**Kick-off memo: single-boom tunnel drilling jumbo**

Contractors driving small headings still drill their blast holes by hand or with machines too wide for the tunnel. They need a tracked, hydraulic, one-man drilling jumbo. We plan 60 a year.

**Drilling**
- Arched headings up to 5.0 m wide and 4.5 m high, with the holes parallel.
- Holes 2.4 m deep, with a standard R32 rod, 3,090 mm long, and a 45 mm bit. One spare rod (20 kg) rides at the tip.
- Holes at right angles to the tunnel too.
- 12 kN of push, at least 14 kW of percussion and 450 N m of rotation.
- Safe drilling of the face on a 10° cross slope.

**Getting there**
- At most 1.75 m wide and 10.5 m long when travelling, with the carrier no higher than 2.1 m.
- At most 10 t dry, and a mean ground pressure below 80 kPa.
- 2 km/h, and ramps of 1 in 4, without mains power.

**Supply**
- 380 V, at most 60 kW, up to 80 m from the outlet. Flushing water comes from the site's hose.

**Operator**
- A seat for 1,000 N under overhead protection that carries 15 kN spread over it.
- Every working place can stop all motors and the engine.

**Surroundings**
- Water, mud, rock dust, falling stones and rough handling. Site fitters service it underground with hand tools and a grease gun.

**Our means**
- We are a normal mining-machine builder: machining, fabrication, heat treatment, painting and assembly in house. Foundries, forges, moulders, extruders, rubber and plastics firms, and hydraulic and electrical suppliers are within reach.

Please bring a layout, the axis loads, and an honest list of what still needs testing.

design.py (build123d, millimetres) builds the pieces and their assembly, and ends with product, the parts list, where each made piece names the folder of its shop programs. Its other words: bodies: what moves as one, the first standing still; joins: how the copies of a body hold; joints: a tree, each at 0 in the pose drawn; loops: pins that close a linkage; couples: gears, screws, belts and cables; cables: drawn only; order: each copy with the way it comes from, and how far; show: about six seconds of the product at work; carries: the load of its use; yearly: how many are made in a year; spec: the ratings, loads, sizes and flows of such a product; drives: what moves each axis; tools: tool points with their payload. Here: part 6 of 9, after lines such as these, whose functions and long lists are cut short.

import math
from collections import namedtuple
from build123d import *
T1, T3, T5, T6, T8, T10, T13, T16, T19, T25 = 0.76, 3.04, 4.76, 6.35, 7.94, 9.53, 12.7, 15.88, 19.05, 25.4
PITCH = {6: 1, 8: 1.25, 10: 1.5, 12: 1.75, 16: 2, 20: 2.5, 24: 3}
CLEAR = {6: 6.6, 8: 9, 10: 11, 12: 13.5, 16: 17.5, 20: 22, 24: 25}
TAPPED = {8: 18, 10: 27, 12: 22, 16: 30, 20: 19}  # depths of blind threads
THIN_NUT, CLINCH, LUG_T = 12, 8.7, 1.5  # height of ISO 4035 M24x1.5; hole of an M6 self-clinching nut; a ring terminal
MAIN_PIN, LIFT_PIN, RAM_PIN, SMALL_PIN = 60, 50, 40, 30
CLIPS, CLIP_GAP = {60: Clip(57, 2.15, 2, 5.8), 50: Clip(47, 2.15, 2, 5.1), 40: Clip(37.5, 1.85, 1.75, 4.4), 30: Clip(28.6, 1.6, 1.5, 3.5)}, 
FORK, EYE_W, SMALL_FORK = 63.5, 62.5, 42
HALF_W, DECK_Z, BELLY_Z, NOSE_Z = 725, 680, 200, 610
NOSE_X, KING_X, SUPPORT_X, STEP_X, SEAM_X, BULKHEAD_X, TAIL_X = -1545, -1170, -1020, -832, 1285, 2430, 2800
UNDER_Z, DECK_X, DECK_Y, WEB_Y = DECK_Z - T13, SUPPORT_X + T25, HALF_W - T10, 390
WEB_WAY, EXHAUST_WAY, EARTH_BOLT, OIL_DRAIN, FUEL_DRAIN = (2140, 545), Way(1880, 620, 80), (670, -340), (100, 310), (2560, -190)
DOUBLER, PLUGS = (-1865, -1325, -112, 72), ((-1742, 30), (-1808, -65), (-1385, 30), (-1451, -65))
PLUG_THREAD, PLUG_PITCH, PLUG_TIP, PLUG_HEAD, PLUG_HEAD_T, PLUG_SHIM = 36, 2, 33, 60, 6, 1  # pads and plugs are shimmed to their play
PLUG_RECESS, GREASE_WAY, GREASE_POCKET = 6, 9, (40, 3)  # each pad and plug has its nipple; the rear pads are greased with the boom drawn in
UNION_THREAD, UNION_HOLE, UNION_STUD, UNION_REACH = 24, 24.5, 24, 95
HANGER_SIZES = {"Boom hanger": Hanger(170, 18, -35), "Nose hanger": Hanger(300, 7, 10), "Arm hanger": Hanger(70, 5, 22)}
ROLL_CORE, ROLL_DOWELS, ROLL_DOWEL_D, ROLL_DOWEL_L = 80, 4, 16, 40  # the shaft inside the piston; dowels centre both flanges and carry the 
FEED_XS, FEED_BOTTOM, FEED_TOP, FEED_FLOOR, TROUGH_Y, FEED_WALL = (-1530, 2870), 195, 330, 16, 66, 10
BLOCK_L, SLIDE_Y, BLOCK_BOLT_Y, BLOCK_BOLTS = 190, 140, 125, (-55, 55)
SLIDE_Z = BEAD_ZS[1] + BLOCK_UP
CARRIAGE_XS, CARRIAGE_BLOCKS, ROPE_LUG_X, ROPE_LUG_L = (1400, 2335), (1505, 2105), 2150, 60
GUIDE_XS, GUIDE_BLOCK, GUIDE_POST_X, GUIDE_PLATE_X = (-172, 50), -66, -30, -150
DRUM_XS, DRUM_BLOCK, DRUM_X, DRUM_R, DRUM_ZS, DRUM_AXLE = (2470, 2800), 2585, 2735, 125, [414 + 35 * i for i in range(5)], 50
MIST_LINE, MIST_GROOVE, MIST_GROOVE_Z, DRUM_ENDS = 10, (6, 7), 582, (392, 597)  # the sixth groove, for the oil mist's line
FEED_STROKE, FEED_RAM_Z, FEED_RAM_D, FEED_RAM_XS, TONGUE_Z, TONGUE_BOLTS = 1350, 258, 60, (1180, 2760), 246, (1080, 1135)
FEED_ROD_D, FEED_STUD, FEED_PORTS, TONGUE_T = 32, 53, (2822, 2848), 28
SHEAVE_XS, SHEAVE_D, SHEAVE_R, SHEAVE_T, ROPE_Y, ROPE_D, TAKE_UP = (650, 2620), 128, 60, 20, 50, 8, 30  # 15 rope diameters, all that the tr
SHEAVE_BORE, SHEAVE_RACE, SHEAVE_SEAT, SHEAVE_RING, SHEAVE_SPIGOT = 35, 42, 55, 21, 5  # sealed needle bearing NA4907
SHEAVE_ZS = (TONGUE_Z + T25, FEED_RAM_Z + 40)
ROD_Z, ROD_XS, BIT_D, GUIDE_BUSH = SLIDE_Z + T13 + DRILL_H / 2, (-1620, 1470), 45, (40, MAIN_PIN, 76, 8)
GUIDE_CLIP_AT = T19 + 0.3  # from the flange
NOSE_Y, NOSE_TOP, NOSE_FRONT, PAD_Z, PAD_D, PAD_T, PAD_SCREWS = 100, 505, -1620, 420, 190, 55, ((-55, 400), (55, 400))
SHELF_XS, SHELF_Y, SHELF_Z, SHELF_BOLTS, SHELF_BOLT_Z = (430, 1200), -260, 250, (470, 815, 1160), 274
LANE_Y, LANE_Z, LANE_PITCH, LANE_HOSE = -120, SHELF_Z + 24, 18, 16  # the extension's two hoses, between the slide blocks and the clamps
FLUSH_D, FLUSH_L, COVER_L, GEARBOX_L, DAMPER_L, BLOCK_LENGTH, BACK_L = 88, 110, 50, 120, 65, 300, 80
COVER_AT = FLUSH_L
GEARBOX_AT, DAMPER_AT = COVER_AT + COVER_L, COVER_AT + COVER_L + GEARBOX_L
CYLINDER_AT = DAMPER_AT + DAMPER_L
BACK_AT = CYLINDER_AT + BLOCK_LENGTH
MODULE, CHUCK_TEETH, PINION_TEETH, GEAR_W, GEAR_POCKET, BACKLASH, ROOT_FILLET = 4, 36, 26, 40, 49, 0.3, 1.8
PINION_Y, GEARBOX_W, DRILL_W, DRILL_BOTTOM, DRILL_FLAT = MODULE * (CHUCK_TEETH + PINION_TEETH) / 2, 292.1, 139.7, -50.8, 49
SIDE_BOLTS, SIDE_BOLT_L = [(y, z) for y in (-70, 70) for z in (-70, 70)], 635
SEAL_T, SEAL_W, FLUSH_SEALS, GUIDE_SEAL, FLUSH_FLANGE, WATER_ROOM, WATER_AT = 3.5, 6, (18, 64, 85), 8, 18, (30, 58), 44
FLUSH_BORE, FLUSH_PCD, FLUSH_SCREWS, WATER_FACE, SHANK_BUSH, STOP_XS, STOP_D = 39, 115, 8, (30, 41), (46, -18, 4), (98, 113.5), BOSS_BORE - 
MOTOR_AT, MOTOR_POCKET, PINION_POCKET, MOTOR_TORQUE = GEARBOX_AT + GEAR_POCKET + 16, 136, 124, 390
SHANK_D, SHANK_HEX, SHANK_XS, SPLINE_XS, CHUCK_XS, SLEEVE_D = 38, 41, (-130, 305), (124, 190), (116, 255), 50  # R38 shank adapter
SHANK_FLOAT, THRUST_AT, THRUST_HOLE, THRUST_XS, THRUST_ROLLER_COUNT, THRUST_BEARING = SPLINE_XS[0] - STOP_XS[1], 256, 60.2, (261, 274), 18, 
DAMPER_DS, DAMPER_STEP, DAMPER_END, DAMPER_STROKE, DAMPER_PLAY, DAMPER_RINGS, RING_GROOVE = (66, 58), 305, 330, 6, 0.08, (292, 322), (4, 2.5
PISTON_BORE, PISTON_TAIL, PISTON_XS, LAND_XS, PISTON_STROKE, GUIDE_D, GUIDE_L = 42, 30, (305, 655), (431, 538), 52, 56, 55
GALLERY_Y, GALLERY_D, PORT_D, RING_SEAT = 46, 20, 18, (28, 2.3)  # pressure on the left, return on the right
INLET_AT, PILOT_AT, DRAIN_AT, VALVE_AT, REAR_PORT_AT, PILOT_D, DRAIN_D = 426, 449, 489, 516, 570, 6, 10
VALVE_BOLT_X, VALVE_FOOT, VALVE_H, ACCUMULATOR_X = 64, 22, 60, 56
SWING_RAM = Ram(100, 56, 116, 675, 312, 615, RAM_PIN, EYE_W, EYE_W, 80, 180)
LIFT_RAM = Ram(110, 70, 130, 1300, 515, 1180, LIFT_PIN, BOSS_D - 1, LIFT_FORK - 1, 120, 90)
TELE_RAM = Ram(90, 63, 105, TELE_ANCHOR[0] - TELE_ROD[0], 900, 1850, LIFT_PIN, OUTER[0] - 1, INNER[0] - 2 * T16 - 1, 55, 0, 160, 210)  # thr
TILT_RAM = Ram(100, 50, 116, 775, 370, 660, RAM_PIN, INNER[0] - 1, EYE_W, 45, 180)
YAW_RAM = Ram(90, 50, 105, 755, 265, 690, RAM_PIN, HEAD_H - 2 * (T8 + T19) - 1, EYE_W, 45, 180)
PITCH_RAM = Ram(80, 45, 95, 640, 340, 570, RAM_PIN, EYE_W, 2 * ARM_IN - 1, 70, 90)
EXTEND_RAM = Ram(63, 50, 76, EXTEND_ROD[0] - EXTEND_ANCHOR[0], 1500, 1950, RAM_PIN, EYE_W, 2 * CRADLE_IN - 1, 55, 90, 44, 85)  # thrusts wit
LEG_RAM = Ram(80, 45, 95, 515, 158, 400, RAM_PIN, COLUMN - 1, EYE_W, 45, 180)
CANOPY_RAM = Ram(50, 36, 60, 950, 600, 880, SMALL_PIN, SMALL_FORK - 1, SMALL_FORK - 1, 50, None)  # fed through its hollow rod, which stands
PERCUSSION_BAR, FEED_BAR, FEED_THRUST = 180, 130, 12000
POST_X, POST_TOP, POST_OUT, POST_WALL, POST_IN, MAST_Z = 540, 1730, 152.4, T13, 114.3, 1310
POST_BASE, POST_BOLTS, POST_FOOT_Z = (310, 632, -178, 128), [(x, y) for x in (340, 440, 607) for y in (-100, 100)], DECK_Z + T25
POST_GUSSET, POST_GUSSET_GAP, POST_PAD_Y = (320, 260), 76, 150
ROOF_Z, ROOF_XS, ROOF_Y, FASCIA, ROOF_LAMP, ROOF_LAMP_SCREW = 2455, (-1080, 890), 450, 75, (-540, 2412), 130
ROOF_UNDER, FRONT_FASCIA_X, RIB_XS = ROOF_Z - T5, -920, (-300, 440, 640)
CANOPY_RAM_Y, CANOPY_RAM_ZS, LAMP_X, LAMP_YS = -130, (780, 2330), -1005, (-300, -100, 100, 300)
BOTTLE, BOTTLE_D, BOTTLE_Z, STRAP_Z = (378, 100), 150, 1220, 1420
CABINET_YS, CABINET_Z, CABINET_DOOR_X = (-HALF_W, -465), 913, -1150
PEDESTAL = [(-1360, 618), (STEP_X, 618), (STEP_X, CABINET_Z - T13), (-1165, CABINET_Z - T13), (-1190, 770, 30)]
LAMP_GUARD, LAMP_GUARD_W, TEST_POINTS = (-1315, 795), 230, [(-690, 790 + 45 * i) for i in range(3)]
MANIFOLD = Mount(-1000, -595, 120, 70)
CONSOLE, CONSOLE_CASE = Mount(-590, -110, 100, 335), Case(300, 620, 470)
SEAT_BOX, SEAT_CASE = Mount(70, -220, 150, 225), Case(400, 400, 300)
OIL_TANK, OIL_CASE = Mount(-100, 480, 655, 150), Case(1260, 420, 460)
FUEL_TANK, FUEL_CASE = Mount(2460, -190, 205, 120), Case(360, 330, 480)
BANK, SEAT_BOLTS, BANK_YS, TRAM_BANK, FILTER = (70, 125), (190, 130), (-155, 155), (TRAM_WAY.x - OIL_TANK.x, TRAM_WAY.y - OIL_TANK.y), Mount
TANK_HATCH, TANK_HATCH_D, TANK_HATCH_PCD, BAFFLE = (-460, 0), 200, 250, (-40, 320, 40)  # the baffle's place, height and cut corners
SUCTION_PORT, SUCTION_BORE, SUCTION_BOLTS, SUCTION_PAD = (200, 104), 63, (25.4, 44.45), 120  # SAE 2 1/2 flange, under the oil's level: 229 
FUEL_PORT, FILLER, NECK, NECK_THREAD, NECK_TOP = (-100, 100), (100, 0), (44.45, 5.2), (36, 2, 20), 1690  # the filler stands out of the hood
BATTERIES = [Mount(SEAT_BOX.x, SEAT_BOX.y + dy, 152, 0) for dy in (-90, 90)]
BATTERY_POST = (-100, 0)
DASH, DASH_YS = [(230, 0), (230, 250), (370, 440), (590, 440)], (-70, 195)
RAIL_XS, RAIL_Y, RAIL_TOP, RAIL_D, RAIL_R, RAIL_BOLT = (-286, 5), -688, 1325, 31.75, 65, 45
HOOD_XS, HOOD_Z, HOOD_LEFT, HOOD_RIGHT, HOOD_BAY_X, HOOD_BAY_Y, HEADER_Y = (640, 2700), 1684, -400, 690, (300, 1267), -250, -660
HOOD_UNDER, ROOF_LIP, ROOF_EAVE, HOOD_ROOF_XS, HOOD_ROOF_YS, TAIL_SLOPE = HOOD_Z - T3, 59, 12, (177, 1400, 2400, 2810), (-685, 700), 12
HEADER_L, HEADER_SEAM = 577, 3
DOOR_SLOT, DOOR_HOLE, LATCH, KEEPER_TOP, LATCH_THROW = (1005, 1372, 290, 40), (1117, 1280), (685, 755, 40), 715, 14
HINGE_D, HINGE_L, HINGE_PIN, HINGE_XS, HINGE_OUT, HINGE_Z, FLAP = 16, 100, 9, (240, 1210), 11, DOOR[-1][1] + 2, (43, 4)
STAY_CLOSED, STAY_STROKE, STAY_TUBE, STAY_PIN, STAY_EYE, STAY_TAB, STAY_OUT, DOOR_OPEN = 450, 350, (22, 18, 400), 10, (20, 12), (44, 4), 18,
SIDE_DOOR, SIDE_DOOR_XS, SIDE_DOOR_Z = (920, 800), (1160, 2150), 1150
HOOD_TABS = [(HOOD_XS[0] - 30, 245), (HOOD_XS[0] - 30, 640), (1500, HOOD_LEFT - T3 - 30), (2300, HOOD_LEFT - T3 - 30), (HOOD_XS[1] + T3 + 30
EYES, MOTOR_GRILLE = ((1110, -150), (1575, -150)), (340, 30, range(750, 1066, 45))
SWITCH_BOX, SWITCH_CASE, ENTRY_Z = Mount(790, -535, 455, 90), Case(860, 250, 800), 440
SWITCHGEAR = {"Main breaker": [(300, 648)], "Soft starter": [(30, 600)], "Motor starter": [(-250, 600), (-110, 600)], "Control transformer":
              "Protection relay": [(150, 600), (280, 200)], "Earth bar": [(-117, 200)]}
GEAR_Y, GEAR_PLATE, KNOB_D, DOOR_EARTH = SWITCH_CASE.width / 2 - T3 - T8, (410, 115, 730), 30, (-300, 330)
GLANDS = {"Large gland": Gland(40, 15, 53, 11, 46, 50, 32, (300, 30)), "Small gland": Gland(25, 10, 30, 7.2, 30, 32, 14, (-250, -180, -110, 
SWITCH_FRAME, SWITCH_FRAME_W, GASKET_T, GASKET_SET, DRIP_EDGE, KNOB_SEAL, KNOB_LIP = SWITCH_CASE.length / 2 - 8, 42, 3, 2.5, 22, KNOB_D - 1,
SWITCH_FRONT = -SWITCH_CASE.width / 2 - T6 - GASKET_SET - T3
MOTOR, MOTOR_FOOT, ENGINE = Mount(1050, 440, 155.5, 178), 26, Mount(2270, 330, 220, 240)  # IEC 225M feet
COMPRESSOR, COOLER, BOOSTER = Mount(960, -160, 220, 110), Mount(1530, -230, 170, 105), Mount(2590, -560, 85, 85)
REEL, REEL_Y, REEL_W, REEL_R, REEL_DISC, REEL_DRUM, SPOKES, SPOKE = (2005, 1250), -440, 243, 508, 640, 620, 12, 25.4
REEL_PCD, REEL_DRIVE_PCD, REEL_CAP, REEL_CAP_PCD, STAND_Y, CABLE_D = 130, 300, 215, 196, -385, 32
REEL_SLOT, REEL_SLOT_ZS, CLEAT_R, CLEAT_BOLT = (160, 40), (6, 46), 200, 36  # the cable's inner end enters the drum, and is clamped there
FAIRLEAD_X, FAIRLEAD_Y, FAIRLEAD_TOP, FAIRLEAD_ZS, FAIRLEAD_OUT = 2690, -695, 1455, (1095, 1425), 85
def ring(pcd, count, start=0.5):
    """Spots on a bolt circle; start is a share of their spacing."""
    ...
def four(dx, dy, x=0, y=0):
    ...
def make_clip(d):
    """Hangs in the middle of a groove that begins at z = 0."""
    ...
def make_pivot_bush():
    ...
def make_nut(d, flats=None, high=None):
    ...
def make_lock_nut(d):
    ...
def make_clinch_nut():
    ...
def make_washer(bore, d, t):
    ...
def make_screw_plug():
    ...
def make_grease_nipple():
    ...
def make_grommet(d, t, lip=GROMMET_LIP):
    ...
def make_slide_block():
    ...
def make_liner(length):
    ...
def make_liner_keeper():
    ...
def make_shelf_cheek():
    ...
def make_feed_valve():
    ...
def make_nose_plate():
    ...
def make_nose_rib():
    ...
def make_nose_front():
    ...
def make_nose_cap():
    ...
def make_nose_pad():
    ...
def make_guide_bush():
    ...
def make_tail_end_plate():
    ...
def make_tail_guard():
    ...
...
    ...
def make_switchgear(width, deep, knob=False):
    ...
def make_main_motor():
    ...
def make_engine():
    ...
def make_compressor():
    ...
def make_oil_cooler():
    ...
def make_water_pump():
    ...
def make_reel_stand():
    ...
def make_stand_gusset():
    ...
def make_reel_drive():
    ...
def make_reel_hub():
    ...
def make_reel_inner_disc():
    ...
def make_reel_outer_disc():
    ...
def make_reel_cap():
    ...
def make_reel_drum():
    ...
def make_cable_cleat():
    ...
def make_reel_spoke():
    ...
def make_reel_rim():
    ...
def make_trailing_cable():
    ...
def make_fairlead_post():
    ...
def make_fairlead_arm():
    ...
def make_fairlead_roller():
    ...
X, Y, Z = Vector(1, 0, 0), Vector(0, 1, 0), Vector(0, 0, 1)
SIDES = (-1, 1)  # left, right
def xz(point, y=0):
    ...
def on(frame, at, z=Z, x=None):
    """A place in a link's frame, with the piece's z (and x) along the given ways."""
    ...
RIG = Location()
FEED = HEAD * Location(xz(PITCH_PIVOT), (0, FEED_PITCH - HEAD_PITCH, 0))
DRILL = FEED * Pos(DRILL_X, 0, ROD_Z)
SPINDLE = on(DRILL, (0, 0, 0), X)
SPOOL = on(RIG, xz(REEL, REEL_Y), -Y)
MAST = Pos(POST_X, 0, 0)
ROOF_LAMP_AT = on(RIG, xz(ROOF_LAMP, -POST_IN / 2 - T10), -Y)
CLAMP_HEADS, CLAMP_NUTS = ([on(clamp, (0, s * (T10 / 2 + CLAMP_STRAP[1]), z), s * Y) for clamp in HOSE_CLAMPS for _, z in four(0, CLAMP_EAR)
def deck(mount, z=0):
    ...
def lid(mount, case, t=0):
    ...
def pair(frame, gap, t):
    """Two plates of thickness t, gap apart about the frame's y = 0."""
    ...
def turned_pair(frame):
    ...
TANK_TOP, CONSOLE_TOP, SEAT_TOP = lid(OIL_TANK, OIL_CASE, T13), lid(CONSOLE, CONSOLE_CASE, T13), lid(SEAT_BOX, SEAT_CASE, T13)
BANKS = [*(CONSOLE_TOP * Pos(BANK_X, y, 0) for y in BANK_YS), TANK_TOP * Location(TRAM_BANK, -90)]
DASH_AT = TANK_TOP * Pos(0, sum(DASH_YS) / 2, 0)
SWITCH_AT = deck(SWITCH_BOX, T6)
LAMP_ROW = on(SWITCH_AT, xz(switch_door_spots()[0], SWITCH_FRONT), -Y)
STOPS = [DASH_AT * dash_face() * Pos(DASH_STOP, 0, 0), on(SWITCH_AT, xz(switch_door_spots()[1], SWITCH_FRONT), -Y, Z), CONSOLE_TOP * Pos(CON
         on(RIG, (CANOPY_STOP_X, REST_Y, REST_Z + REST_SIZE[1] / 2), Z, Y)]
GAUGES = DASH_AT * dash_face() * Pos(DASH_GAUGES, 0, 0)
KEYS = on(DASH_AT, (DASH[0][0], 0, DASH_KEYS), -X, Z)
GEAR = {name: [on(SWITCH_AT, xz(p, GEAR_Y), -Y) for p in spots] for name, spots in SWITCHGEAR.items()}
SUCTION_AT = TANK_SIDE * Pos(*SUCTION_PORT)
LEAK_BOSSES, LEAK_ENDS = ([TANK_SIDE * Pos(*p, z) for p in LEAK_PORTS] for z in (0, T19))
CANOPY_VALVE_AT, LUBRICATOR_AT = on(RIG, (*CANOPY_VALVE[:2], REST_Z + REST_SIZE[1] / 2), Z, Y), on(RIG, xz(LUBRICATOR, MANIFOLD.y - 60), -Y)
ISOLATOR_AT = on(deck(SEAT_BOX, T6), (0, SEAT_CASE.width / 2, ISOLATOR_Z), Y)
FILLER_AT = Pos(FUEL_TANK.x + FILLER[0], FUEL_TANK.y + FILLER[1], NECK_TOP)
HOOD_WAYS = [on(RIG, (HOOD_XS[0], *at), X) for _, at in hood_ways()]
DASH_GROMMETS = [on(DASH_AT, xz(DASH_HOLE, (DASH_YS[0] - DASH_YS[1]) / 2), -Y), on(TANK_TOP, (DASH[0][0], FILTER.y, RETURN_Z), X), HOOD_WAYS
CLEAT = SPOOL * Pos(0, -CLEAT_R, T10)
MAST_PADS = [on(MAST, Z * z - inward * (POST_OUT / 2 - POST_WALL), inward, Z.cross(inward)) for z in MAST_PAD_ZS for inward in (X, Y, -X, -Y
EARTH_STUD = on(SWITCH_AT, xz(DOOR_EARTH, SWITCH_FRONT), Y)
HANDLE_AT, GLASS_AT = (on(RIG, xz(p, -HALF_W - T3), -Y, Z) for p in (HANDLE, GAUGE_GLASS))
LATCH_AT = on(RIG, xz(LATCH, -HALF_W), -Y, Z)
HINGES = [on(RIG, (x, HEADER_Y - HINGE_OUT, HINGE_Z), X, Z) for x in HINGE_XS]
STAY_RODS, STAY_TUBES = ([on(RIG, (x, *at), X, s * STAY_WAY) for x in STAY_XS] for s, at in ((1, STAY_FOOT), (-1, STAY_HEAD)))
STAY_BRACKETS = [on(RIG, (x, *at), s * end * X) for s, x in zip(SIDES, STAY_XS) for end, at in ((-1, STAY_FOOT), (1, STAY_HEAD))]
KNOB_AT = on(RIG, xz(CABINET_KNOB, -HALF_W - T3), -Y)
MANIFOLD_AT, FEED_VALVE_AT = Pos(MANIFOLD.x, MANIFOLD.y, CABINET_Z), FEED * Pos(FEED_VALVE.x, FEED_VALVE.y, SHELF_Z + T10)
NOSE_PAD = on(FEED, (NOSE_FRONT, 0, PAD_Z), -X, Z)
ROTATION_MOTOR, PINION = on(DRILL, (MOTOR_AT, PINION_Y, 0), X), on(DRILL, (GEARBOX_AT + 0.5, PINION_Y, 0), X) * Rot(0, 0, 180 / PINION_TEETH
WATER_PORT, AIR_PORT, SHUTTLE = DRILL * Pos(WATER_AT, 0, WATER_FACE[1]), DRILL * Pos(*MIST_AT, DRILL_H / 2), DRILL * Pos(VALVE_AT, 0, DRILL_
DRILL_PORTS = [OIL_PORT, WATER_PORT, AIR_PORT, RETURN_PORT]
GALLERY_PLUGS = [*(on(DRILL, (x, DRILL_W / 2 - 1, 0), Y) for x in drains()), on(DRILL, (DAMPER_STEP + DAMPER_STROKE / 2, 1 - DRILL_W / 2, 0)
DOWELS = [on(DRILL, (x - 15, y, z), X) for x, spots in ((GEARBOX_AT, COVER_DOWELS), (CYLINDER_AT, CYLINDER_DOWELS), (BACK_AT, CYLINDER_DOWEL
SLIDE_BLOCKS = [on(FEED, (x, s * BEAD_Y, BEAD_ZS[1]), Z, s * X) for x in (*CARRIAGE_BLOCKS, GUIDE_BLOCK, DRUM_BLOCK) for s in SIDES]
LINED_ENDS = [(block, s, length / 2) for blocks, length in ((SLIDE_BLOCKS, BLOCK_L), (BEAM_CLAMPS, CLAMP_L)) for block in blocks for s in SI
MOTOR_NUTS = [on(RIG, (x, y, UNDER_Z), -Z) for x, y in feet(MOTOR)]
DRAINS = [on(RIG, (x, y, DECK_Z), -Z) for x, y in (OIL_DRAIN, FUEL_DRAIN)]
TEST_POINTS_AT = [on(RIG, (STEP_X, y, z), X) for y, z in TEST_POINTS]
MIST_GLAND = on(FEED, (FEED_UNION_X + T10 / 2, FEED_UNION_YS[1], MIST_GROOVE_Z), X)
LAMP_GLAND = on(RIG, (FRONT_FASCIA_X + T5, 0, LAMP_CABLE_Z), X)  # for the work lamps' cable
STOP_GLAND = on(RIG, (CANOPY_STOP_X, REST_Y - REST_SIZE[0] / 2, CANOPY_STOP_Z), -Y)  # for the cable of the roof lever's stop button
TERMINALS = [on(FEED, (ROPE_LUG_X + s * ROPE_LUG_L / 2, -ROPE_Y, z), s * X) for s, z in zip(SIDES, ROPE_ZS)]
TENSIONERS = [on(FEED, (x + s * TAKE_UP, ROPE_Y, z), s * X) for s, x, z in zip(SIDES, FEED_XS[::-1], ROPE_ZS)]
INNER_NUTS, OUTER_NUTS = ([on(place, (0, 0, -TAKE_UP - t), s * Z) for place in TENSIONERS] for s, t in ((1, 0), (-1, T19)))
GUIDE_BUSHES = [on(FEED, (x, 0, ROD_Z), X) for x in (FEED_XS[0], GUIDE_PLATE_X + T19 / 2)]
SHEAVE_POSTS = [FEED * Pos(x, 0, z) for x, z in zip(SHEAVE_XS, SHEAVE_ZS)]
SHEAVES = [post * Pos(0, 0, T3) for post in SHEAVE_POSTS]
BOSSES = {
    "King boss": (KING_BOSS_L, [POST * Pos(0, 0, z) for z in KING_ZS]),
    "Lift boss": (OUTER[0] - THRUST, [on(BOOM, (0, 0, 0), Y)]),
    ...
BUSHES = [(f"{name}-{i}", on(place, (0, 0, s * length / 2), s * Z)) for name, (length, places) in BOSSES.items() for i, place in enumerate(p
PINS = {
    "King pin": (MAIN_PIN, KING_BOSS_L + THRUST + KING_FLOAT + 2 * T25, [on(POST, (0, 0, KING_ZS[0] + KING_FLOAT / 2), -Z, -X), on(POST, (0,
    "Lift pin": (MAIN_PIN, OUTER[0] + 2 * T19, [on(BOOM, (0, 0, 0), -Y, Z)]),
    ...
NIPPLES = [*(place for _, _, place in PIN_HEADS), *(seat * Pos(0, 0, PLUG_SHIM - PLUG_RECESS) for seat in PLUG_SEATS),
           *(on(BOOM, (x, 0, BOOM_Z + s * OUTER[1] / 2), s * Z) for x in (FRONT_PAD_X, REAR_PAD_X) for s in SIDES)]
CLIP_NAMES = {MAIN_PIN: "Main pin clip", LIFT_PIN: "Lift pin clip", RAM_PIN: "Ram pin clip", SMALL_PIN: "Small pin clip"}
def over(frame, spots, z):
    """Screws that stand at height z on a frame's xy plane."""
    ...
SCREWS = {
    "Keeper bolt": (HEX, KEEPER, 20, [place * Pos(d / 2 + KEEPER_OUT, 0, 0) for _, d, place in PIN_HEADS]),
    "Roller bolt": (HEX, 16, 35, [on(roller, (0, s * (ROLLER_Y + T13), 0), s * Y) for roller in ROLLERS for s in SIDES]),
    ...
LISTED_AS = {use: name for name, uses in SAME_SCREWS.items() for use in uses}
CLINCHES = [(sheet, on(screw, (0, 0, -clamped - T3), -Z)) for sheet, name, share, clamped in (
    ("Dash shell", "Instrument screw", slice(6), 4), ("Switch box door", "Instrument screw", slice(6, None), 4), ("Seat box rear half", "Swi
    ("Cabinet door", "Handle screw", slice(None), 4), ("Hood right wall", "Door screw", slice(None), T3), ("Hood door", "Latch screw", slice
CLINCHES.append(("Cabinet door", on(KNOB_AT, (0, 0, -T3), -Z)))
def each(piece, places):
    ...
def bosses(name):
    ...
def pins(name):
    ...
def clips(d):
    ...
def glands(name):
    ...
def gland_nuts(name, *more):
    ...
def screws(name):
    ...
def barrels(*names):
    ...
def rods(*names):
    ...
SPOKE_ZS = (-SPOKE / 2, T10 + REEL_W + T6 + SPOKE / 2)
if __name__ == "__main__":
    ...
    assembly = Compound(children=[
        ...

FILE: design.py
        FEED * Pos(0, SHELF_Y + T10 / 2, 0) * make_shelf_cheek(),  # Shelf cheek-1
        FEED_VALVE_AT * make_feed_valve(),  # Feed valve-1
        FEED * Pos(FEED_XS[0] - T19 / 2, 0, 0) * make_nose_plate(),  # Nose plate-1
        *each(make_nose_rib(), pair(FEED, 2 * NOSE_Y, T13)),  # Nose rib
        FEED * Pos(NOSE_FRONT + T13 / 2, 0, 0) * make_nose_front(),  # Nose front-1
        FEED * Pos(0, 0, NOSE_TOP) * make_nose_cap(),  # Nose cap-1
        NOSE_PAD * make_nose_pad(),  # Nose pad-1
        *each(make_guide_bush(), GUIDE_BUSHES),  # Guide bush
        FEED * Pos(FEED_XS[1] + T19 / 2, 0, 0) * make_tail_end_plate(),  # Tail end plate-1
        FEED * Pos(FEED_XS[1], 0, 0) * make_tail_guard(),  # Tail guard-1
        FEED * make_feed_barrel(),  # Feed barrel-1
        FEED * Pos(0, 0, FEED_RAM_Z) * make_feed_rod(),  # Feed rod-1
        on(FEED, (FEED_XS[1] + T19, 0, FEED_RAM_Z), X) * make_lock_nut(24),  # Feed rod nut-1
        FEED * Pos(0, 0, TONGUE_Z) * make_push_bar(),  # Push bar-1
        *each(make_sheave(), [sheave * Pos(0, 0, (SHEAVE_RING - SHEAVE_T) / 2) for sheave in SHEAVES]),  # Sheave
        *each(make_ring(SHEAVE_SEAT, SHEAVE_RACE + 0.05, SHEAVE_T), [sheave * Pos(0, 0, (SHEAVE_RING - SHEAVE_T) / 2) for sheave in SHEAVES]),  # Sheave bearing
        *each(make_ring(SHEAVE_RACE, SHEAVE_BORE, SHEAVE_RING), SHEAVES),  # Sheave race
        *each(make_sheave_washer(), [sheave * Pos(0, 0, z) for z in (-T3, SHEAVE_RING) for sheave in SHEAVES]),  # Sheave washer
        *each(make_sheave_post(), SHEAVE_POSTS),  # Sheave post
        FEED * Pos(GUIDE_POST_X, 0, SHEAVE_ZS[0]) * make_guide_post(),  # Guide post-1
        *each(make_rope_terminal(16), TERMINALS),  # Rope terminal
        *each(make_rope_terminal(80), TENSIONERS),  # Rope tensioner
        *each(make_nut(12), INNER_NUTS),  # Jam nut
        *each(make_lock_nut(12), OUTER_NUTS + CLAMP_NUTS),  # Tensioner nut
        *each(make_slide_block(), SLIDE_BLOCKS),  # Slide block
        *each(make_liner(BLOCK_L), SLIDE_BLOCKS),  # Slide liner
        *each(make_liner_keeper(), [block * Pos(s * (end + T3 / 2), 0, 0) for block, s, end in LINED_ENDS]),  # Liner keeper
        FEED * Pos(0, 0, SLIDE_Z) * make_carriage_plate(),  # Carriage plate-1
        FEED * Pos(ROPE_LUG_X, -ROPE_Y, 0) * make_rope_lug(),  # Rope lug-1
        FEED * Pos(0, 0, SLIDE_Z) * make_guide_slide(),  # Guide slide-1
        FEED * Pos(GUIDE_PLATE_X, 0, 0) * make_guide_plate(),  # Guide plate-1
        FEED * Pos(0, 0, SLIDE_Z) * make_drum_slide(),  # Drum slide-1
        FEED * Pos(DRUM_X, 0, 0) * make_drum_axle(),  # Drum axle-1
        FEED * Pos(DRUM_X, 0, 0) * make_hose_drum(),  # Hose drum-1
        FEED * Pos(DRUM_X, 0, DRUM_ENDS[1] + 0.3) * make_drum_washer(),  # Drum washer-1

        DRILL * Rot(0, 0, -90) * make_flushing_head(),  # Flushing head-1
        SPINDLE * make_shank_bush(),  # Shank bush-1
        SPINDLE * make_stop_ring(),  # Stop ring-1
        *each(make_seal(SHANK_D), [SPINDLE * Pos(0, 0, x) for x in (*FLUSH_SEALS, CYLINDER_AT + GUIDE_SEAL)]),  # Drill seal
        on(DRILL, (BACK_AT - GUIDE_SEAL, 0, 0), -X) * make_seal(PISTON_TAIL),  # Tail seal-1
        *each(make_gallery_ring(), [on(DRILL, (x, s * GALLERY_Y, 0), X) for x in (BACK_AT + RING_SEAT[1] / 2, CYLINDER_AT - RING_SEAT[1] / 2) for s in SIDES]),  # Gallery ring
        *each(make_dowel(), DOWELS),  # Dowel
        *each(make_drill_port(), DRILL_PORTS + LEAK_ENDS),  # Drill port
        *each(make_gallery_plug(), GALLERY_PLUGS),  # Gallery plug
        DRILL * make_gear_cover(),  # Gear cover-1
        DRILL * make_gear_housing(),  # Gear housing-1
        SPINDLE * make_chuck(),  # Chuck-1
        SPINDLE * make_thrust_sleeve(),  # Thrust sleeve-1
        SPINDLE * Pos(0, 0, THRUST_XS[0]) * make_ring(THRUST_BEARING[1] - 0.2, THRUST_BEARING[0], THRUST_BEARING[2]),  # Thrust washer-1
        SPINDLE * Pos(0, 0, THRUST_XS[1]) * make_thrust_bearing(),  # Thrust bearing-1
        DRILL * make_damper_housing(),  # Damper housing-1
        SPINDLE * make_damper_piston(),  # Damper piston-1
        SPINDLE * Pos(0, 0, DAMPER_RINGS[0]) * make_damper_ring(DAMPER_DS[0]),  # Damper front ring-1
        SPINDLE * Pos(0, 0, DAMPER_RINGS[1]) * make_damper_ring(DAMPER_DS[1]),  # Damper rear ring-1

        PINION * make_pinion(),  # Pinion-1
        ROTATION_MOTOR * make_rotation_motor(),  # Rotation motor-1
        PINION * make_rotation_shaft(),  # Rotation shaft-1
        DRILL * make_drill_cylinder(),  # Drill cylinder-1
        on(DRILL, (CYLINDER_AT, 0, 0), X) * make_piston_guide(SHANK_D),  # Piston guide-1
        on(DRILL, (BACK_AT, 0, 0), -X) * make_piston_guide(PISTON_TAIL),  # Tail guide-1
        SPINDLE * make_piston(),  # Piston-1
        DRILL * make_back_head(),  # Back head-1
        *each(make_side_bolt(), [on(DRILL, (BACK_AT + BACK_L + 24, y, z), X) for y, z in SIDE_BOLTS]),  # Side bolt
        *each(make_lock_nut(16), [on(DRILL, (BACK_AT + BACK_L, y, z), X) for y, z in SIDE_BOLTS] + MOTOR_NUTS),  # Side bolt nut
        *each(make_accumulator(), over(SHUTTLE, four(ACCUMULATOR_X, 0), VALVE_H)),  # Accumulator
        SHUTTLE * make_shuttle_valve(),  # Shuttle valve-1
        SPINDLE * make_shank(),  # Shank-1
        on(FEED, (ROD_XS[1], 0, ROD_Z), X) * make_coupling(),  # Coupling-1
        on(FEED, (0, 0, ROD_Z), X) * make_drill_rod(),  # Drill rod-1
        on(FEED, (ROD_XS[0], 0, ROD_Z), X) * make_bit(),  # Bit-1

        Pos(0, 0, DECK_Z) * make_post_base(),  # Post base-1
        Pos(0, 0, UNDER_Z - T25) * make_post_pad(),  # Post pad-1
        *each(make_post_gusset(), pair(Pos(0, 0, POST_FOOT_Z), POST_GUSSET_GAP, T13)),  # Post gusset
        *each(make_mast_pad(), MAST_PADS),  # Mast pad
        MAST * make_canopy_post(),  # Canopy post-1
        MAST * make_canopy_mast(),  # Canopy mast-1
        MAST * Pos(0, 0, MAST_Z + T8) * make_mast_foot(),  # Mast foot-1
        *each(make_post_lug(), pair(MAST * Pos(0, CANOPY_RAM_Y, CANOPY_RAM_ZS[0]), SMALL_FORK, T13)),  # Post lug
        *each(make_roof_lug(), pair(on(MAST, (0, CANOPY_RAM_Y, CANOPY_RAM_ZS[1]), -Z), SMALL_FORK, T13)),  # Roof lug
        *barrels("canopy"),  # Canopy barrel
        *rods("canopy"),  # Canopy rod
        RIG * make_canopy_roof(),  # Canopy roof-1
        *each(make_canopy_fascia(), [Pos(x, 0, 0) for x in (FRONT_FASCIA_X + T5 / 2, ROOF_XS[1] - T5 / 2)]),  # Canopy fascia
        *each(make_canopy_spine(), pair(RIG, POST_IN, T10)),  # Canopy spine
        *each(make_canopy_rib(), [on(RIG, (x, 0, 0), Z, s * X) for s in SIDES for x in RIB_XS]),  # Canopy rib
        Pos(0, 0, ROOF_UNDER - T13) * make_lamp_plate(),  # Lamp plate-1
        ROOF_LAMP_AT * make_roof_lamp(),  # Roof lamp-1
        *each(make_work_lamp(), [Pos(LAMP_X, y, ROOF_UNDER - T13) for y in LAMP_YS]),  # Work lamp
        *each(make_lamp_lens(), [Pos(LAMP_X, y, ROOF_UNDER - T13) for y in LAMP_YS]),  # Lamp lens
        Pos(0, 0, BOTTLE_Z - T6) * make_bottle_shelf(),  # Bottle shelf-1
        Pos(0, 0, STRAP_Z - T6 / 2) * make_bottle_saddle(),  # Bottle saddle-1
        Pos(*BOTTLE, STRAP_Z) * make_bottle_band(),  # Bottle band-1
        Pos(*BOTTLE, BOTTLE_Z) * make_extinguisher(),  # Extinguisher-1

        Pos(0, T10 / 2 - HALF_W, 0) * make_pedestal_side(),  # Pedestal side-1
        Location((PEDESTAL[3][0] + T10 / 2, CABINET_YS[1] - DECK_Y, DECK_Z + CABINET_Z - T13), (180, 0, 0)) * make_pedestal_wall(),  # Pedestal wall-1
        Pos(STEP_X - T10 / 2, 0, 0) * make_pedestal_wall(),  # Pedestal wall-2
        *each(make_test_point(), TEST_POINTS_AT),  # Test point
        Pos(0, 0, CABINET_Z - T13) * make_pedestal_top(),  # Pedestal top-1
        Pos(0, MANIFOLD.y, 0) * make_lamp_guard(),  # Lamp guard-1
        Pos(0, MANIFOLD.y - (LAMP_GUARD_W + T5) / 2, 0) * make_lamp_guard_cheek(),  # Lamp guard cheek-1
        Pos(0, MANIFOLD.y, 0) * make_cabinet_shell(),  # Cabinet shell-1
        Pos(0, CABINET_YS[0] + T3 / 2, 0) * make_cabinet_outer_wall(),  # Cabinet outer wall-1
        Pos(0, CABINET_YS[1] - T3 / 2, 0) * make_cabinet_inner_wall(),  # Cabinet inner wall-1
        Pos(0, CABINET_YS[0] - T3 / 2, 0) * make_cabinet_door(),  # Cabinet door-1
        HANDLE_AT * make_door_handle(),  # Door handle-1
        GLASS_AT * make_sight_glass(),  # Sight glass-1
        KNOB_AT * make_door_knob(),  # Door knob-1
        MANIFOLD_AT * make_drilling_manifold(),  # Drilling manifold-1
        LUBRICATOR_AT * make_lubricator(),  # Lubricator-1
        deck(CONSOLE) * make_console_base(),  # Console base-1
        *each(make_console_half(), turned_pair(deck(CONSOLE, T6))),  # Console half
        lid(CONSOLE, CONSOLE_CASE) * make_console_lid(),  # Console lid-1
        *each(make_valve_bank(), BANKS),  # Valve bank
        CANOPY_VALVE_AT * make_canopy_valve(),  # Canopy valve-1
        deck(SEAT_BOX) * make_seat_box_base(),  # Seat box base-1
        deck(SEAT_BOX, T6) * make_seat_box_half(),  # Seat box half-1
        deck(SEAT_BOX, T6) * Rot(0, 0, 180) * make_seat_box_rear_half(),  # Seat box rear half-1
        ISOLATOR_AT * make_battery_switch(),  # Battery switch-1
        lid(SEAT_BOX, SEAT_CASE) * make_seat_box_lid(),  # Seat box lid-1
        SEAT_TOP * make_seat(),  # Seat-1
        *each(make_battery(), [deck(mount) for mount in BATTERIES]),  # Battery
        deck(BATTERIES[1], 200) * Pos(*BATTERY_POST) * make_battery_fuse(),  # Battery fuse-1
        deck(OIL_TANK) * make_oil_tank_base(),  # Oil tank base-1
        deck(OIL_TANK, T6) * Rot(0, 0, 180) * make_oil_tank_half(),  # Oil tank half-1
        deck(OIL_TANK, T6) * make_oil_tank_inner_half(),  # Oil tank inner half-1
        deck(OIL_TANK, T6) * Pos(BAFFLE[0], 0, 0) * make_oil_tank_baffle(),  # Oil tank baffle-1
        SUCTION_AT * make_suction_pad(),  # Suction pad-1
        SUCTION_AT * Pos(0, 0, T19) * make_suction_valve(),  # Suction valve-1
        TANK_TOP * Pos(*TANK_HATCH) * make_tank_cover(),  # Tank cover-1
        lid(OIL_TANK, OIL_CASE) * make_oil_tank_lid(),  # Oil tank lid-1
        TANK_TOP * Pos(*FILTER[:2]) * make_return_filter(),  # Return filter-1
        *each(make_drain_boss(), DRAINS + LEAK_BOSSES),  # Drain boss
        *each(make_screw_plug(), [*(drain * Pos(0, 0, T19) for drain in DRAINS), on(DRILL, (INLET_AT, -DRILL_W / 2, 0), -Y)]),  # Drain plug
        DASH_AT * make_dash_shell(),  # Dash shell-1
        *each(make_dash_side(), pair(DASH_AT, DASH_YS[1] - DASH_YS[0], T3)),  # Dash side
        *each(make_grommet(60, T3), DASH_GROMMETS),  # Dash grommet
        HOOD_WAYS[1] * make_grommet(hood_ways()[1][0], T3),  # Suction grommet-1
        GAUGES * make_gauge_cluster(),  # Gauge cluster-1
        KEYS * make_key_panel(),  # Key panel-1
        *each(make_stop_button(), STOPS),  # Stop button
        Pos(0, RAIL_Y, 0) * make_handrail(),  # Handrail-1
        *each(make_rail_foot(), [Pos(x, RAIL_Y, DECK_Z) for x in RAIL_XS]),  # Rail foot

        RIG * make_hood_front_wall(),  # Hood front wall-1
        RIG * make_hood_reel_wall(),  # Hood reel wall-1
        Pos(0, HOOD_RIGHT - T3 / 2, 0) * make_hood_right_wall(),  # Hood right wall-1
        Pos(HOOD_XS[1] + T3 / 2, 0, 0) * make_hood_rear_wall(),  # Hood rear wall-1
        *each(make_side_door(), [Pos(x, HOOD_RIGHT + T3 / 2, SIDE_DOOR_Z) for x in SIDE_DOOR_XS]),  # Side door
        *each(make_hood_header(), [Pos(HOOD_ROOF_XS[0] + T3 + i * (HEADER_L + HEADER_SEAM), HEADER_Y + T5 / 2, 0) for i in range(2)]),  # Hood header
        *each(make_hood_tab(), [Location((x, y, DECK_Z), (0, 0, 180 + 90 * (i // 2))) for i, (x, y) in enumerate(HOOD_TABS)]),  # Hood tab
        RIG * make_hood_roof(),  # Hood roof-1
        Pos(HOOD_ROOF_XS[0] + T3 / 2, 0, 0) * make_roof_lip(),  # Roof lip-1
        Pos(HOOD_XS[0] - ROOF_EAVE + T3 / 2, 0, 0) * make_long_roof_lip(),  # Long roof lip-1
        RIG * make_hood_tail_roof(),  # Hood tail roof-1
        Pos(EYES[0][0], 0, HOOD_UNDER - T19) * make_bearer(HEADER_Y + T5),  # Front bearer-1
        Pos(EYES[1][0], 0, HOOD_UNDER - T19) * make_bearer(HOOD_LEFT),  # Rear bearer-1
        *each(make_lifting_eye(), over(RIG, EYES, HOOD_Z)),  # Lifting eye
        RIG * make_hood_door(),  # Hood door-1
        Pos(LATCH[0], T3 + T6 / 2 - HALF_W, 0) * make_latch_keeper(),  # Latch keeper-1
        LATCH_AT * make_door_latch(),  # Door latch-1
        LATCH_AT * make_latch_bolt(),  # Latch bolt-1
        *each(make_hinge_post(), HINGES),  # Hinge post
        *each(make_hinge_leaf(), HINGES),  # Hinge leaf
        *each(make_gas_spring_rod(), STAY_RODS),  # Gas spring rod
        *each(make_gas_spring_tube(), STAY_TUBES),  # Gas spring tube
        *each(make_gas_spring_bracket(), STAY_BRACKETS),  # Gas spring bracket
        deck(FUEL_TANK) * make_fuel_tank_base(),  # Fuel tank base-1
        *each(make_fuel_tank_half(), turned_pair(deck(FUEL_TANK, T6))),  # Fuel tank half
        lid(FUEL_TANK, FUEL_CASE) * make_fuel_tank_lid(),  # Fuel tank lid-1
        FILLER_AT * make_filler_neck(),  # Filler neck-1
        FILLER_AT * make_filler_cap(),  # Filler cap-1
        deck(SWITCH_BOX) * make_switch_box_base(),  # Switch box base-1
        SWITCH_AT * make_switch_box(),  # Switch box-1
        lid(SWITCH_BOX, SWITCH_CASE) * make_switch_box_lid(),  # Switch box lid-1
        SWITCH_AT * Pos(0, SWITCH_FRONT + T3 / 2, 0) * make_switch_box_door(),  # Switch box door-1
        SWITCH_AT * Pos(0, -(SWITCH_CASE.width + T6) / 2, 0) * make_switch_box_frame(T6, 6, 0),  # Switch box frame-1
        SWITCH_AT * Pos(0, -(SWITCH_CASE.width + GASKET_T) / 2 - T6, 0) * make_switch_box_frame(GASKET_T, CLEAR[6], 10),  # Switch door gasket-1
        on(SWITCH_AT, xz(SWITCHGEAR["Main breaker"][0], SWITCH_FRONT), Y) * make_grommet(KNOB_SEAL, T3, KNOB_LIP),  # Knob grommet-1
        LAMP_ROW * make_lamp_row(),  # Lamp row-1
        SWITCH_AT * Pos(0, GEAR_Y + T8 / 2, 0) * make_gear_plate(),  # Gear plate-1
        *glands("Large gland"),  # Large gland
        *glands("Small gland"),  # Small gland
        MIST_GLAND * make_gland(GLANDS["Small gland"]),  # Small gland-6
        LAMP_GLAND * make_gland(GLANDS["Small gland"]),  # Small gland-7
        STOP_GLAND * make_gland(GLANDS["Small gland"]),  # Small gland-8
        *gland_nuts("Large gland"),  # Large gland nut
        *gland_nuts("Small gland", on(LAMP_GLAND, (0, 0, -T5), -Z)),  # Small gland nut
        EARTH_STUD * make_earth_stud(),  # Earth stud-1
        EARTH_STUD * Pos(0, 0, T3) * make_washer(6.4, 12, LUG_T),  # Door lug-1
        EARTH_STUD * Pos(0, 0, T3 + LUG_T) * make_lock_nut(6),  # Earth nut-1
        *each(make_switchgear(140, 180, knob=True), GEAR["Main breaker"]),  # Main breaker
        *each(make_switchgear(90, 180), GEAR["Soft starter"]),  # Soft starter
        *each(make_switchgear(90, 130), GEAR["Motor starter"]),  # Motor starter
        *each(make_switchgear(30, 32), GEAR["Earth bar"]),  # Earth bar
        *each(make_switchgear(170, 160), GEAR["Control transformer"]),  # Control transformer
        *each(make_switchgear(200, 90), GEAR["Battery charger"]),  # Battery charger
        *each(make_switchgear(70, 100), GEAR["Protection relay"]),  # Protection relay
        deck(MOTOR) * make_main_motor(),  # Main motor-1
        deck(ENGINE) * make_engine(),  # Engine-1
        deck(COMPRESSOR) * make_compressor(),  # Compressor-1
        deck(COOLER) * make_oil_cooler(),  # Oil cooler-1
        deck(BOOSTER) * make_water_pump(),  # Water pump-1

        Pos(REEL[0], STAND_Y + T19 / 2, 0) * make_reel_stand(),  # Reel stand-1
        *each(make_stand_gusset(), [Pos(REEL[0] + dx, STAND_Y + T19, 0) for dx in (0, 180)]),  # Stand gusset
        SPOOL * make_reel_drive(),  # Reel drive-1
        SPOOL * make_reel_hub(),  # Reel hub-1
        SPOOL * make_reel_inner_disc(),  # Reel inner disc-1
        SPOOL * Pos(0, 0, T10) * make_reel_drum(),  # Reel drum-1
        SPOOL * Pos(0, 0, T10 + REEL_W) * make_reel_outer_disc(),  # Reel outer disc-1
        SPOOL * Pos(0, 0, T10 + REEL_W + T6) * make_reel_cap(),  # Reel cap-1
        *each(make_reel_spoke(), [SPOOL * Location((0, 0, z), (0, 0, (i + 0.5) * 360 / SPOKES)) for z in SPOKE_ZS for i in range(SPOKES)]),  # Reel spoke
        *each(make_reel_rim(), [SPOOL * Pos(0, 0, z) for z in SPOKE_ZS]),  # Reel rim
        SPOOL * Pos(0, 0, T10) * make_trailing_cable(),  # Trailing cable-1
        CLEAT * make_cable_cleat(),  # Cable cleat-1
        Pos(FAIRLEAD_X, FAIRLEAD_Y, 0) * make_fairlead_post(),  # Fairlead post-1
        *each(make_fairlead_arm(), [Pos(FAIRLEAD_X, FAIRLEAD_Y, z) for z in FAIRLEAD_ZS]),  # Fairlead arm
        Pos(FAIRLEAD_X + FAIRLEAD_OUT, FAIRLEAD_Y, FAIRLEAD_ZS[0] + T10) * make_fairlead_roller(),  # Fairlead roller-1

        *each(make_pivot_bush(), [*(place for _, place in BUSHES), on(DRILL, (GEARBOX_AT, 0, 0), X), on(DRILL, (GEARBOX_AT + GEAR_POCKET, 0, 0), -X)]),  # Pivot bush
        *each(make_grease_nipple(), NIPPLES),  # Grease nipple
        *clips(MAIN_PIN),  # Main pin clip
        *each(make_clip(MAIN_PIN), [bush * Pos(0, 0, -GUIDE_CLIP_AT) for bush in GUIDE_BUSHES]),  # Main pin clip
        *clips(LIFT_PIN),  # Lift pin clip
        *clips(RAM_PIN),  # Ram pin clip
        *clips(SMALL_PIN),  # Small pin clip
        *bosses("King boss"),  # King boss
        *bosses("Lift boss"),  # Lift boss
        *bosses("Tilt boss"),  # Tilt boss
        *bosses("Knuckle boss"),  # Knuckle boss
        *bosses("Pitch boss"),  # Pitch boss
        *pins("King pin"),  # King pin
        *pins("Lift pin"),  # Lift pin
        *pins("Tilt pin"),  # Tilt pin
        *pins("Knuckle pin"),  # Knuckle pin
        *pins("Pitch pin"),  # Pitch pin
        *pins("Lift base pin"),  # Lift base pin
        *pins("Lift eye pin"),  # Lift eye pin
        *pins("Fork pin"),  # Fork pin
        *pins("Leg pin"),  # Leg pin
        *pins("Short pin"),  # Short pin
        *pins("Telescope pin"),  # Telescope pin
        *pins("Telescope rod pin"),  # Telescope rod pin
        *pins("Nose pin"),  # Nose pin
        *pins("Guard pin"),  # Guard pin
        *pins("Arm pin"),  # Arm pin
        *pins("Cradle pin"),  # Cradle pin
        *pins("Canopy pin"),  # Canopy pin
        *each(make_clinch_nut(), [place for _, place in CLINCHES]),  # Clinch nut
        *screws("Keeper bolt"),  # Keeper bolt
        *screws("Roller bolt"),  # Roller bolt
        *screws("Sprocket bolt"),  # Sprocket bolt
        *screws("Hatch bolt"),  # Hatch bolt
        *screws("Motor bolt"),  # Motor bolt
        Pos(*EARTH_BOLT, DECK_Z) * make_washer(8.4, 16, LUG_T),  # Earth lug-1
        *screws("Unit bolt"),  # Unit bolt
        *screws("Case bolt"),  # Case bolt
        *screws("Post bolt"),  # Post bolt
        *screws("Mast pad screw"),  # Mast pad screw
        *screws("Reel bolt"),  # Reel bolt
        *screws("Cap screw"),  # Cap screw
        *screws("Gear screw"),  # Gear screw
        *screws("Front pad bolt"),  # Front pad bolt
        *screws("Rear pad screw"),  # Rear pad screw
        *screws("Roll flange screw"),  # Roll flange screw
        *screws("Clamp bolt"),  # Clamp bolt
        *screws("End plate screw"),  # End plate screw
        *screws("Shelf screw"),  # Shelf screw
        *screws("Hose plate screw"),  # Hose plate screw
        *screws("Rear sheave bolt"),  # Rear sheave bolt
        *screws("Guide post bolt"),  # Guide post bolt
        *screws("Nose pad screw"),  # Nose pad screw
        *screws("Rotation motor screw"),  # Rotation motor screw
    ])


# ---- Materials, finishes and bought units

S355, S235, CRMO, CASE_STEEL, BRONZE = "structural steel S355", "mild steel S235", "alloy steel 42CrMo4", "case-hardening steel 16MnCr5", "phosphor bronze"
ORANGE, GREY, WHITE, DARK, BLUE_GREY = "#ee6d1e paint", "#6f7884 paint", "#d4d8de paint", "#3e444d paint", "#7d8ca3 paint"
BLACK, RED_BLACK, YELLOW, EARTH = "black rubber", "#4a2426 rubber", "#d9a92f rubber", "#7fae2e rubber"


def made(material, finish, names, **more):
    return {name: {"folder": name.lower().replace(" ", "_"), "material": material, "finish": finish, **more} for name in names.split(", ")}


def bought(name, finish, kg, *threads, material="steel"):
    return {"bought": name, "material": material, "finish": finish, "grams": round(kg * 1000), **({"threads": list(threads)} if threads else {})}


def thread(d, start, end, male=False, pitch=None):
    return {"male": male, "d": d, "pitch": pitch or PITCH[d], "from": list(start), "to": list(end)}


def stud(d, length, pitch=None):
    return thread(d, (0, 0, 0), (0, 0, -length), True, pitch)


def cylinder(name, ram, finish=DARK):
    """A bought cylinder's two pieces, weighed from its sizes."""
    label = (f"hydraulic cylinder {ram.bore}/{ram.rod} x {ram.stroke}, {ram.closed} closed, bronze-bushed eyes for {ram.pin} mm pins, {ram.bar} bar, double load-holding valve set to {ram.hold} bar"
             + ", ports through the rod" * (ram.ports is None))
    steel = 7.85e-6 * math.pi / 4
    barrel = steel * ((ram.tube**2 - ram.bore**2) * ram.front + 1.4 * ram.bore**3 + 2 * ram.pin**2 * ram.base_w) + 2
    rod = steel * (ram.rod**2 * (ram.closed - ram.neck) + 0.5 * ram.bore**3 + 2 * ram.pin**2 * ram.eye_w)
    return {f"{name} barrel": bought(label, finish, round(barrel, 1)), f"{name} rod": bought(label, "chrome", round(rod, 1))}


TRAVEL = "travel drive: two-speed piston motor with shift and drain ports, spring brake and planetary gearbox 50:1, 7 kN m"
IDLER = "track idler with yoke, recoil spring and grease tensioner, 140 pitch"
ROLLOVER = "helical hydraulic rotary actuator, 175 mm piston, 360 degrees, 9.8 kN m, with counterbalance valve"
FEED_RAM = f"hydraulic cylinder 50/{FEED_ROD_D} x {FEED_STROKE}, hollow rod with M24 end, {FEED_BAR} bar"
ORBIT = f"reversible hydraulic orbit motor 200 cc, {MOTOR_TORQUE} N m, SAE A flange, 25 mm keyed shaft"
NEEDLES, THRUST_ROLLERS = "sealed needle roller bearing NA4907-2RS 35 x 55 x 21", "cylindrical roller thrust bearing 81108 40 x 60 x 13"
REEL_DRIVE = "cable reel drive: hydraulic orbit motor with gearbox and four slip rings, 300 N m"
PADDLE, HINGE = f"paddle slam latch 130 x 100, sprung bolt with {LATCH_THROW} mm throw", f"weld-on hinge with flaps {HINGE_D} x {HINGE_L}, 90 kg a pair"
LAMP = "LED work lamp 24 V 48 W, M10 stud"
STAY = f"gas spring 400 N, {STAY_CLOSED + STAY_STROKE} long, {STAY_STROKE} stroke, with two weld-on brackets"
SWITCH_PARTS = {"Main breaker": ("moulded-case circuit breaker 400 V 125 A, set to 110 A, with isolator knob and earth-leakage trip", 3), "Soft starter": ("soft starter with line contactor 400 V 45 kW, 24 V coil", 3),
                "Motor starter": ("motor starter with its own breaker 400 V 4 kW, 24 V coil", 1), "Control transformer": ("control transformer 380/24 V 630 VA, fused on both sides", 9),
                "Battery charger": ("battery charger 24 V 15 A, fused", 2), "Protection relay": ("overload, phase and earth-leakage relay 380 V", 0.5), "Earth bar": ("earth bar, six screw terminals for 25 mm2", 0.2)}
STANDARD_PARTS = {"Side bolt": f"ROD M16x{SIDE_BOLT_L}", "Side bolt nut": "ISO7040 M16", "Feed rod nut": "ISO7040 M24", "Union nut": "ISO4035 M24x1.5", "Tensioner nut": "ISO7040 M12", "Jam nut": "ISO4032 M12",
                  "Dowel": "ISO2338 10x30", "Roll dowel": f"ISO2338 {ROLL_DOWEL_D}x{ROLL_DOWEL_L}", "Gallery ring": "ORING 22x3", "Clinch nut": "CLINCH M6", "Earth stud": "STUD M6x16", "Earth nut": "ISO7040 M6"}

PIECES = {
    **made(S355, GREY, "Frame web, Front plate, Fender, Tow pad, Lashing lug, Cross plate, Belly plate, Support rib, Track beam, Swing anchor lug, Front deck, Deck edge, Skirt, Rear bulkhead, Tail plate, Rest post, Track channel, Track top plate, "
           "Track end plate, Spring abutment, Track diaphragm, Roller guard, Top roller lug, Drive plate, Drive rib, Post pad, Tensioner hatch, Leg shelf, Leg back plate, Leg column, Leg cheek, "
           "Pedestal side, Pedestal wall, Pedestal top, Reel stand, Stand gusset, Latch keeper"),
    **made(S355, "#8d96a2 paint", "Leg side, Leg tube, Leg boss, Foot plate, Foot lug"),
    **made(S355, ORANGE, "Boom support, Support gusset, Support cap, King lug, Rear deck, Rest beam, Rest cap, Post side, Post spine, Post back, Swing lever, Outer tube, Root cheek, Boom collar, Lift lug, Union plate, Hanger stud, "
           "Eye pad, Nose cheek, Nose bridge, Head lever, Head face, Head lug, Cylinder guard, Guard pad, Knuckle plate, Knuckle flange, Arm face, Arm side, Arm saddle, Arm web, Holder collar, Cradle side, "
           "Cradle doubler, Cradle top, Cradle floor, Pitch lug, Clamp seat, Seat rib, Extension foot, Extension lug, Shelf foot, Hose shelf, Shelf upright, Shelf web, Shelf cheek, Nose plate, Nose rib, Nose front, Nose cap, "
           "Tail end plate, Carriage plate, Rope lug, Guide slide, Guide plate, Drum slide, " + ", ".join([*BOSSES, *HANGER_SIZES])),
    **made(S355, ORANGE, "Boom doubler", threads=[thread(PLUG_THREAD, xz(p, -T16 / 2), xz(p, T16 / 2), pitch=PLUG_PITCH) for p in PLUGS]),
    **made(S355, "#aeb6c0 paint", "Post base, Post gusset, Canopy post, Canopy mast, Mast foot, Post lug, Roof lug, Canopy spine, Canopy rib, Bottle shelf, Bottle saddle"),
    **made(S355, "zinc steel", "Hanger washer, Hose plate, Push bar, Guide post, Drum axle, Drum washer"),
    **made(S355, "steel", "Inner tube"),
    **made(S235, ORANGE, "Roll cover, Hose holder, Tail guard, Handrail, Rail foot, Hood front wall, Hood reel wall, Hood right wall, Hood rear wall, Side door, Hood header, Hood tab, Hood door, Reel inner disc, "
           "Reel outer disc, Reel drum, Reel spoke, Reel rim, Fairlead post, Fairlead arm"),
    **made(S235, ORANGE, "Canopy roof", inside="#aeb6c0 paint"),
    **made(S235, WHITE, "Cabinet shell, Cabinet outer wall, Cabinet inner wall, Cabinet door, Dash shell, Dash side, Hood roof, Roof lip, Long roof lip, Hood tail roof, Front bearer, Rear bearer"),

    **made(S235, GREY, "Lamp guard, Lamp guard cheek, Console base, Console half, Console lid, Seat box base, Seat box half, Seat box rear half, Seat box lid, Fuel tank base, Fuel tank half, Fuel tank lid, Drain boss"),
    **made(S235, GREY, "Filler neck", threads=[thread(NECK_THREAD[0], (0, 0, 0), (0, 0, 3 - NECK_THREAD[2]), pitch=NECK_THREAD[1])]),
    **made(S235, BLUE_GREY, "Oil tank base, Oil tank half, Oil tank inner half, Oil tank baffle, Oil tank lid, Suction pad"),
    **made(S235, DARK, "Canopy fascia, Lamp plate, Reel cap, Switch box base, Switch box, Gear plate, Switch box lid, Switch box frame, Switch box door"),
    **made("rubber EPDM", BLACK, "Switch door gasket"),
    **made("wear steel 450 HB", DARK, "Sprocket"),
    **made(CRMO, "steel", ", ".join(PINS)),
    **made(CRMO, "zinc steel", "Sheave, Sheave post"),
    **made(CRMO, "blackened steel", "Gear housing, Damper housing, Drill cylinder, Back head"),
    **made(CRMO, "blackened steel", "Gear cover", threads=[thread(16, (COVER_AT, y, z), (GEARBOX_AT, y, z)) for y, z in SIDE_BOLTS] + [thread(10, (COVER_AT, y, z), (COVER_AT + TAPPED[10], y, z)) for y, z in ring(FLUSH_PCD, FLUSH_SCREWS)]),
    **made(CASE_STEEL, "steel", "Chuck, Pinion, Piston, Thrust sleeve, Damper piston, Stop ring"),
    **made(BRONZE, "bronze", "Pivot bush, Front pad, Rear pad, Mast pad, Leg bush, Shank bush, Piston guide, Tail guide, Sheave washer"),
    **made(BRONZE, "bronze", "Wear plug", threads=[thread(PLUG_THREAD, (0, 0, -4), (0, 0, -T16 - 2), True, PLUG_PITCH), thread(10, (0, 0, -PLUG_RECESS), (0, 0, -PLUG_RECESS - 9), pitch=1)]),
    **made("stainless steel 304", "stainless steel", "Wear strip, Pad shim, Liner keeper, Flushing head"),
    **made("aluminium 6063-T6", "aluminium", "Feed beam, Beam clamp, Slide block"),
    **made("aluminium 5052-H32", "aluminium", "Step plate"),
    **made("acetal (POM)", "#2c3138 plastic", "Guide bush, Hose drum"),
    **made("PA6", "#2c3138 plastic", "Clamp liner, Slide liner"),
    **{name: {"bought": f"{standard} M{d}x{length}"} for name, (standard, d, length, _) in SCREWS.items() if name not in LISTED_AS},
    **{name: {"bought": size} for name, size in STANDARD_PARTS.items()},
    "Earth lug": bought("ring terminal M8 for 16 mm2", "zinc steel", 0.002, material="copper"),
    "Door lug": bought("ring terminal M6 for 6 mm2", "zinc steel", 0.001, material="copper"),
    "Plug shim": bought("shim ring DIN 988 37 x 47 x 1", "steel", 0.005),
    **{name: bought(f"shaft circlip DIN 471 {d} x {CLIPS[d].t}, groove {CLIPS[d].floor} x {CLIPS[d].groove}", "blackened steel", round(d**2 / 270000, 3), material="spring steel") | {"flexible": True}
       for d, name in CLIP_NAMES.items()},
    "Sheave bearing": bought(NEEDLES, "steel", 0.11), "Sheave race": bought(NEEDLES, "steel", 0.07),
    "Thrust bearing": bought(THRUST_ROLLERS, "steel", 0.08), "Thrust washer": bought(THRUST_ROLLERS, "steel", 0.04),
    **{f"Damper {end} ring": bought(f"NBR O-ring {d - 6} x 3, 90 Shore A", BLACK, 0.002, material="rubber NBR") for end, d in zip(("front", "rear"), DAMPER_DS)},
    "Suction valve": bought(f"suction elbow with ball valve, SAE 2 1/2 flange with O-ring, {SUCTION_BORE} mm bore", "zinc steel", 6),
    "Tank cover": bought(f"oil tank cleaning cover for a {TANK_HATCH_D} mm opening, with NBR seal", "aluminium", 2.4, material="aluminium"),
    "Battery switch": bought("battery master switch 24 V 300 A", "#d8242c plastic", 0.3, material="PA6"),
    "Cable cleat": bought("cable cleat for 32 mm cable, two M12 inserts", "black plastic", 0.2, *(thread(12, (x, y, 0), (x, y, TAPPED[12] - 1)) for x, y in four(0, CLEAT_BOLT)), material="PA6-GF30"),
    "Suction grommet": bought("rubber grommet, 90 mm bore, for 3 mm sheet", BLACK, 0.04, material="rubber NBR"),
    "Knob grommet": bought(f"rubber grommet, {KNOB_SEAL} mm bore, for 3 mm sheet", BLACK, 0.004, material="rubber NBR"),
    "Hose clamp": bought("half of a pipe clamp DIN 3567, 121 mm, 40 x 6", ORANGE, 0.5, material=S235),
    "Clamp rubber": bought("slit rubber liner with rounded lips for a 121 mm pipe clamp", BLACK, 0.15, material="rubber NBR"),
    "Hose clip": bought(f"twin hose clip 2 x {LANE_HOSE}, hinged, on a stand-off", "light grey plastic", 0.06, material="PA6"),
    "Test point": bought("pressure test coupling with cap, 400 bar, bulkhead stud M12x1.5 with a DN2 hose end", "zinc steel", 0.08, stud(12, 12, 1.5)),
    "Grease nipple": bought("straight cone grease nipple M10x1", "zinc steel", 0.008, stud(10, 5.5, 1)),
    "Boom union": bought("bulkhead union M24x1.5 with 24 degree cone hose ends", "zinc steel", 0.5, stud(UNION_THREAD, UNION_STUD, 1.5)),
    **cylinder("Swing", SWING_RAM), **cylinder("Lift", LIFT_RAM), **cylinder("Telescope", TELE_RAM), **cylinder("Tilt", TILT_RAM), **cylinder("Head swing", YAW_RAM, "#565f6d paint"),
    **cylinder("Pitch", PITCH_RAM, "#565f6d paint"), **cylinder("Extension", EXTEND_RAM), **cylinder("Leg", LEG_RAM, "#9aa5b5 paint"), **cylinder("Canopy", CANOPY_RAM, WHITE),
    "Travel motor": bought(TRAVEL, GREY, 42),
